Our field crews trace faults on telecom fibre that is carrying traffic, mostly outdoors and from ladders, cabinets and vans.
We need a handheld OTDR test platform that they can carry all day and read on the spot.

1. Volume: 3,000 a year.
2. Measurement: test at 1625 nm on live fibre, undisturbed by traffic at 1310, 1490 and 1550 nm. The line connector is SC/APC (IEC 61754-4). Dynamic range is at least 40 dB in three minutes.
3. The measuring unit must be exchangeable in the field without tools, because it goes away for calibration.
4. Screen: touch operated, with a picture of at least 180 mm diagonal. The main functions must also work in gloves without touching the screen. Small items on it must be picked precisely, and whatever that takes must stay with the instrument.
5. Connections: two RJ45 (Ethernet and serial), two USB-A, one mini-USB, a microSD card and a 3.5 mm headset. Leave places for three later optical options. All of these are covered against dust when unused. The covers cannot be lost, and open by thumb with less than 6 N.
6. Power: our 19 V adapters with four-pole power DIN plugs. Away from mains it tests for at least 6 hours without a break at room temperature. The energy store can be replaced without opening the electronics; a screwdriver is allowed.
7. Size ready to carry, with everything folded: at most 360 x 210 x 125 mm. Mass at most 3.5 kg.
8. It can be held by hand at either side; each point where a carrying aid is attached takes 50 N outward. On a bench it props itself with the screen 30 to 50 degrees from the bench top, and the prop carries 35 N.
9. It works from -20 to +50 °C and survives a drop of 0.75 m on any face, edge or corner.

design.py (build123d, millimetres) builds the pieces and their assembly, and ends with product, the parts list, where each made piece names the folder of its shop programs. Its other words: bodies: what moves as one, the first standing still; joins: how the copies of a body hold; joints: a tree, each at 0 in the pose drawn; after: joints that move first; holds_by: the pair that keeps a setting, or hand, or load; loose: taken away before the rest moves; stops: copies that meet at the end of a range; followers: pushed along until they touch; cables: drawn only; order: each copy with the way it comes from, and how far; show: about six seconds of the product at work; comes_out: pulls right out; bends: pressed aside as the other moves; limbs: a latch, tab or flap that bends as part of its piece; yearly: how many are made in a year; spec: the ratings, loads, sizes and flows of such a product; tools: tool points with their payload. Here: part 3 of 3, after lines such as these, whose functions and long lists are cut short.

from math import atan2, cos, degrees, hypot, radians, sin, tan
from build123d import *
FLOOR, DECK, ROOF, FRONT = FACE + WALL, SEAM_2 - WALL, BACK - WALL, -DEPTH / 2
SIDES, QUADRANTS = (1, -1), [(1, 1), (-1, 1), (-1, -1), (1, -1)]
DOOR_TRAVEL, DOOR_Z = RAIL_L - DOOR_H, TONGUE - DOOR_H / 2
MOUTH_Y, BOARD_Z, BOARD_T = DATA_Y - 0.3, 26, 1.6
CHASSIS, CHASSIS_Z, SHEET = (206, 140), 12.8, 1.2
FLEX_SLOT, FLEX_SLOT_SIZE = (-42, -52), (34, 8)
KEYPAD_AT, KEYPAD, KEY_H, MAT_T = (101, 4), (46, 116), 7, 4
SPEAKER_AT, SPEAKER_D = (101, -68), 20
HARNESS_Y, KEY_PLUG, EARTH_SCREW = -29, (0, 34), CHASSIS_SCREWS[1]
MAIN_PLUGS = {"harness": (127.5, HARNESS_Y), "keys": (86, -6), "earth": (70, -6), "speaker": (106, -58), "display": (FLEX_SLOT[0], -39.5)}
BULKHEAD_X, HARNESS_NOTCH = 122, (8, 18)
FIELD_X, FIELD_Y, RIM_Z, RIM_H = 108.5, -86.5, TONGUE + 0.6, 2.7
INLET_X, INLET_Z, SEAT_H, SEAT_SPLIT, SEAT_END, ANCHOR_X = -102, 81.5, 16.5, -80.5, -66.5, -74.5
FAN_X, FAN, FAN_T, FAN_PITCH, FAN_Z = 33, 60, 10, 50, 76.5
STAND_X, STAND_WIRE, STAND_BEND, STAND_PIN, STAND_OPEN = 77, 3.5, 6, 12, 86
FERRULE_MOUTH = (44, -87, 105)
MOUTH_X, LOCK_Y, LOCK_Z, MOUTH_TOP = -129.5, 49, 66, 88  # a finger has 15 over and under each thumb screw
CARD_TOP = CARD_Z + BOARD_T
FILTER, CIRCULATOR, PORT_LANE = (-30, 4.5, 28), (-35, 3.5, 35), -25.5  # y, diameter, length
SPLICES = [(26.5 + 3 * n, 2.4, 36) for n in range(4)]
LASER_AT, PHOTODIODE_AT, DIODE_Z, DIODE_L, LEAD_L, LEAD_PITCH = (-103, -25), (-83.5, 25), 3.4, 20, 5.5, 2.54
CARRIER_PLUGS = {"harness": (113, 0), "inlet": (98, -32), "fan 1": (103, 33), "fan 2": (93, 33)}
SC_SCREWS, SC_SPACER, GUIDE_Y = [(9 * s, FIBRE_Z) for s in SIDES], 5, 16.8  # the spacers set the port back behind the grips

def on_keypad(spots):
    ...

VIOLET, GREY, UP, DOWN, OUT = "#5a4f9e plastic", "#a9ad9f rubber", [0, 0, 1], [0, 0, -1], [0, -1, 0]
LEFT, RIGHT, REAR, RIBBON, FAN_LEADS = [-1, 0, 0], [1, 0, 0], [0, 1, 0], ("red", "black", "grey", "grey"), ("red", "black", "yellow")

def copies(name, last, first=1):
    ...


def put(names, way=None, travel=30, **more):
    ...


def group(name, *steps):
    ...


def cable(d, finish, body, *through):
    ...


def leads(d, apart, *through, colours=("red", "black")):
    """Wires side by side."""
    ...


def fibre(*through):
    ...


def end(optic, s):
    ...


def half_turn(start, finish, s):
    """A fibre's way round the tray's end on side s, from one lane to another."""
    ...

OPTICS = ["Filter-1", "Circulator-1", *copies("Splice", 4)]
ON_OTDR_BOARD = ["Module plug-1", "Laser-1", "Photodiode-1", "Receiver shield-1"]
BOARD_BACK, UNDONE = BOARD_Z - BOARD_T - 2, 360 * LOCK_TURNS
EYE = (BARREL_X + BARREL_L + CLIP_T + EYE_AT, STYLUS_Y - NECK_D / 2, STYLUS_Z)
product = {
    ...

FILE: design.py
    "cables": [
        *[{"d": 0.8, "finish": "black fabric", "through": [["frame", FERRULE_MOUTH, [-1, -0.8, -0.5]], ["frame", [44.5 + s, -89.5, 98], [0.4, 0, -1]], ["stylus", EYE, [0.4 + 0.3 * s, 1, -0.6]]]} for s in (0, 1)],
        # Inlet, fans and loudspeaker
        *leads(1.8, (2, 0, -1), ((INLET_X, FIELD_Y + 17, INLET_Z - 4), REAR), ((-90, -63, 71), RIGHT), ((95, -63, 71), RIGHT), ((109, -54, 81), REAR), ((*CARRIER_PLUGS["inlet"], CARD_TOP + 9), DOWN)),
        *leads(1, (0.7, 0, 0.4), ((FAN_X + FAN / 2 - 1, 16, FAN_Z + 4), RIGHT), ((94, 28, 74), [1, 0.4, -1]), ((*CARRIER_PLUGS["fan 1"], CARD_TOP + 5), DOWN), colours=FAN_LEADS),
        *leads(1, (0.7, 0, 0.6), ((FAN / 2 - FAN_X, 20, FAN_Z + 4), [0.4, 1, 0]), ((4, 31.3, FAN_Z + 4), RIGHT), ((66, 31.3, FAN_Z + 4), RIGHT), ((*CARRIER_PLUGS["fan 2"], CARD_TOP + 5), DOWN), colours=FAN_LEADS),
        *leads(1, (0.6, 0, 0), ((*SPEAKER_AT, FLOOR + 5), UP), ((104, -68, 19), [0.2, 0.5, 1]), ((*MAIN_PLUGS["speaker"], BOARD_BACK), REAR)),
        # The chassis is earthed by a lug under one of its screws; the lug is left out
        cable(1.2, "green plastic", "frame", ((*EARTH_SCREW, CHASSIS_Z + SHEET + 1), [-0.3, 1, 0.3]), ((71, 6, 19), UP), ((*MAIN_PLUGS["earth"], BOARD_BACK), OUT)),
        *leads(1.5, (0, 0.8, 0), ((*MAIN_PLUGS["harness"], BOARD_Z + 9), UP), ((BULKHEAD_X, HARNESS_Y, CARD_TOP + 5), [-1, 0, 0.3]), ((113, -16, 76), [0, 1, 0.5]),
               ((*CARRIER_PLUGS["harness"], CARD_TOP + 9), DOWN), colours=RIBBON),
        *leads(1, (0.7, 0, 0), ((*on_keypad([KEY_PLUG])[0], FLOOR + MAT_T + BOARD_T + 2), OUT), ((90, 12, 17), [-0.3, -1, 0.4]), ((*MAIN_PLUGS["keys"], BOARD_BACK), OUT), colours=RIBBON),
        *leads(0.8, (0.6, 0, 0), ((*FLEX_SLOT, CHASSIS_Z), UP), ((FLEX_SLOT[0], -51, BOARD_BACK - 2), [0, 1, 1]), ((*MAIN_PLUGS["display"], BOARD_BACK + 1), REAR), colours=RIBBON),
        # Four splices join the five optical parts, and no bend is under R30; the spare turns in the tray are left out
        fibre(((PHOTODIODE_AT[0] + DIODE_L, PHOTODIODE_AT[1], CARD_TOP + DIODE_Z), RIGHT), (end(SPLICES[0], -1), RIGHT)),
        fibre(((LASER_AT[0] + DIODE_L, LASER_AT[1], CARD_TOP + DIODE_Z), RIGHT), ((-62, -17.3, 60.3), [0.76, 0.65, 0.16]), ((-51, 2.3, 64.6), [0.16, 1, 0.15]), ((-40, 21.8), [0.76, 0.65, 0]),
              (end(SPLICES[1], -1), RIGHT)),
        *[fibre(*half_turn(end(start, s), end(finish, s), s)) for start, finish, s in (
            (SPLICES[0], CIRCULATOR, 1), (SPLICES[1], CIRCULATOR, 1), (CIRCULATOR, SPLICES[2], -1), (SPLICES[2], FILTER, 1), (FILTER, SPLICES[3], -1))],
        fibre(*half_turn(end(SPLICES[3], 1), (end(SPLICES[3], 1)[0], PORT_LANE), 1), ((end(SPLICES[3], -1)[0], PORT_LANE), LEFT), ((MOUTH_X + SC_SPACER + 38, 0), LEFT)),
    ],
    "order": [
        put("Front shell-1"), put(copies("Insert", 4), UP), put(copies("Front bumper", 4), DOWN),
        put("Display gasket-1", UP), put("Display-1", UP), put("Keypad-1, Loudspeaker-1", UP), put("Key board-1", UP), put(copies("Key board screw", 6), UP),
        put("Chassis-1", UP), put(copies("Chassis screw", 6), UP),
        group("main board", put("Main board-1"), put("Card socket-1, Headset jack-1, Mini USB socket-1, Battery contacts-1", UP), put("Serial jack-1, Serial jack shield-1, Serial jack contacts-1", UP),
              put("Ethernet jack-1, Ethernet jack shield-1, Ethernet jack contacts-1, Link lamp-1, Traffic lamp-1", UP), put(copies("USB socket", 2) + copies("USB tongue", 2), UP)),
        group("main shell", put("Main shell-1"), put(copies("Insert", 8, 5), UP), put(copies("Insert", 10, 9), REAR), put("Legend panel-1, Option plate-1", OUT, 40), put(copies("Plate screw", 2), OUT, 50),
              put("Optical door-1, Data door-1", OUT), put(copies("Door rail", 4), OUT),
              put("@main board", path=[[0, 4, 0], [0, 0, -30]]), put(copies("Main board screw", 7), DOWN), put(copies("Strap ring", 4), DOWN),
              *[put([copy], [i, j, 0], 30) for copy, (i, j) in zip(("Middle bumper-1", "Middle bumper mirrored-1", "Middle bumper-2", "Middle bumper mirrored-2"), QUADRANTS)]),
        # Display, keys, loudspeaker and earth plug into the open back of the main board before the shells are shut
        put("@main shell", UP, 40), put(copies("Shell screw", 4), UP),
        group("OTDR board", put("OTDR board-1"), put(ON_OTDR_BOARD[:3], UP), put("Receiver shield-1", UP)),
        group("face", put("Module face-1"), *[put(f"Screw collar-{n}, Thumb screw-{n}", LEFT) for n in (1, 2)],
              put(copies("Adapter spacer", 2), RIGHT), put("SC adapter-1", RIGHT), put(copies("Adapter screw", 2), RIGHT), put("Dust cap-1", LEFT)),
        group("module", put("Module case-1"), put("@OTDR board", path=[[-7, 0, 0], [0, 0, 30]]), put(copies("Module screw", 4), UP), put("Fibre tray-1", UP), put(copies("Tray screw", 4), UP),
              put(OPTICS, UP), put("@face", LEFT), put(copies("Module screw", 6, 5), LEFT), put("SC plug-1", path=[[15, 0, 0], [0, 0, 20]]), put("Module lid-1", UP), put(copies("Module screw", 10, 7), UP)),
        group("keeper", put("Latch keeper-1"), put(copies("Keeper nut", 2), RIGHT)),
        group("carrier board", put("Carrier board-1"), put("Module socket-1, Guide pin-1, Guide pin-2", UP)),
        group("bay", put("Module bay-1"), put(copies("Standoff", 4), DOWN), put("@carrier board", UP, 40), put(copies("Carrier board screw", 4), UP, 40)),
        group("carrier", put("Rear housing-1"), put(copies("Foot", 2) + copies("Rear bumper", 4), UP, 60), put(copies("Stylus holder", 2), OUT),
              put("Tether-1, Tether ferrule-1", UP), put("Power inlet-1, Inlet shield-1", path=[[0, 2.9, 0], [0, 0, -50]]), put(copies("Inlet screw", 2), DOWN, 50),
              put(copies("Fan", 2), DOWN, 50), put(copies("Fan screw", 8), DOWN, 50), put("@bay", DOWN, 40), put(copies("Bay screw", 6), DOWN, 50), put("@keeper", DOWN, 50)),
        # The harness hangs from the carrier board, and is plugged into the main board through its window in the deck
        put("@carrier", UP, 40), put(copies("Shell screw", 8, 5), UP, 60), put("@module", LEFT, 220),
        group("stand", put("Stand wire-1"), put("Stand sleeve-1", in_place="poured")), put("@stand", UP, 20),  # the sleeve is injection moulded on, and the legs are sprung in
        put("Battery-1", REAR, 100),
        group("battery door", put("Battery door-1"), put(copies("Battery pad", 2), OUT), put(copies("Door screw", 2), REAR), put(copies("Screw retainer", 2), OUT)), put("@battery door", REAR),
        put(copies("Strap loop", 4), in_place="threaded"), put("Strap-1", RIGHT), put("Strap-2", LEFT), put(copies("Strap pad", 2), in_place="wound"),
        group("clip", put("Stylus clip-1"), put("Clip ball-1", LEFT), put("Stylus cap-1", RIGHT)),
        group("stylus", put("Stylus barrel-1"), put("Stylus nose-1", LEFT), put("Stylus tip-1", LEFT), put("@clip", RIGHT, 50)), put("@stylus", OUT),
    ],
    "show": [{"light": True, "seconds": 2},
             {"move": {"optical door": DOOR_TRAVEL, "data door": DOOR_TRAVEL, "stylus": 20, "stand": STAND_OPEN, "thumb screw 1": UNDONE, "thumb screw 2": UNDONE}, "seconds": 1},
             {"move": {"module": 150}, "seconds": 1}],
    "spec": {"size": [None, 188, None], "volts": 19, "watts": 15, "run_hours": 6, "celsius": [-20, 50], "ambient": 50, "drop_mm": 750,
             "mates": [["Serial jack-1", "RJ45 jack"], ["Ethernet jack-1", "RJ45 jack"], ["Fan-1", "fan 60"]],
             "swap": {"pull": LEFT, "grip": "Module face-1", "release": "thumb screw 1", "tools": False, "undo": copies("Thumb screw", 2)},
             "air": {"in": UP, "watts": 15, "rise": 10},
             "loads": [{"joint": "stand", "newtons": 35}, {"on": "Strap ring-1", "newtons": 50, "way": RIGHT}]},
}
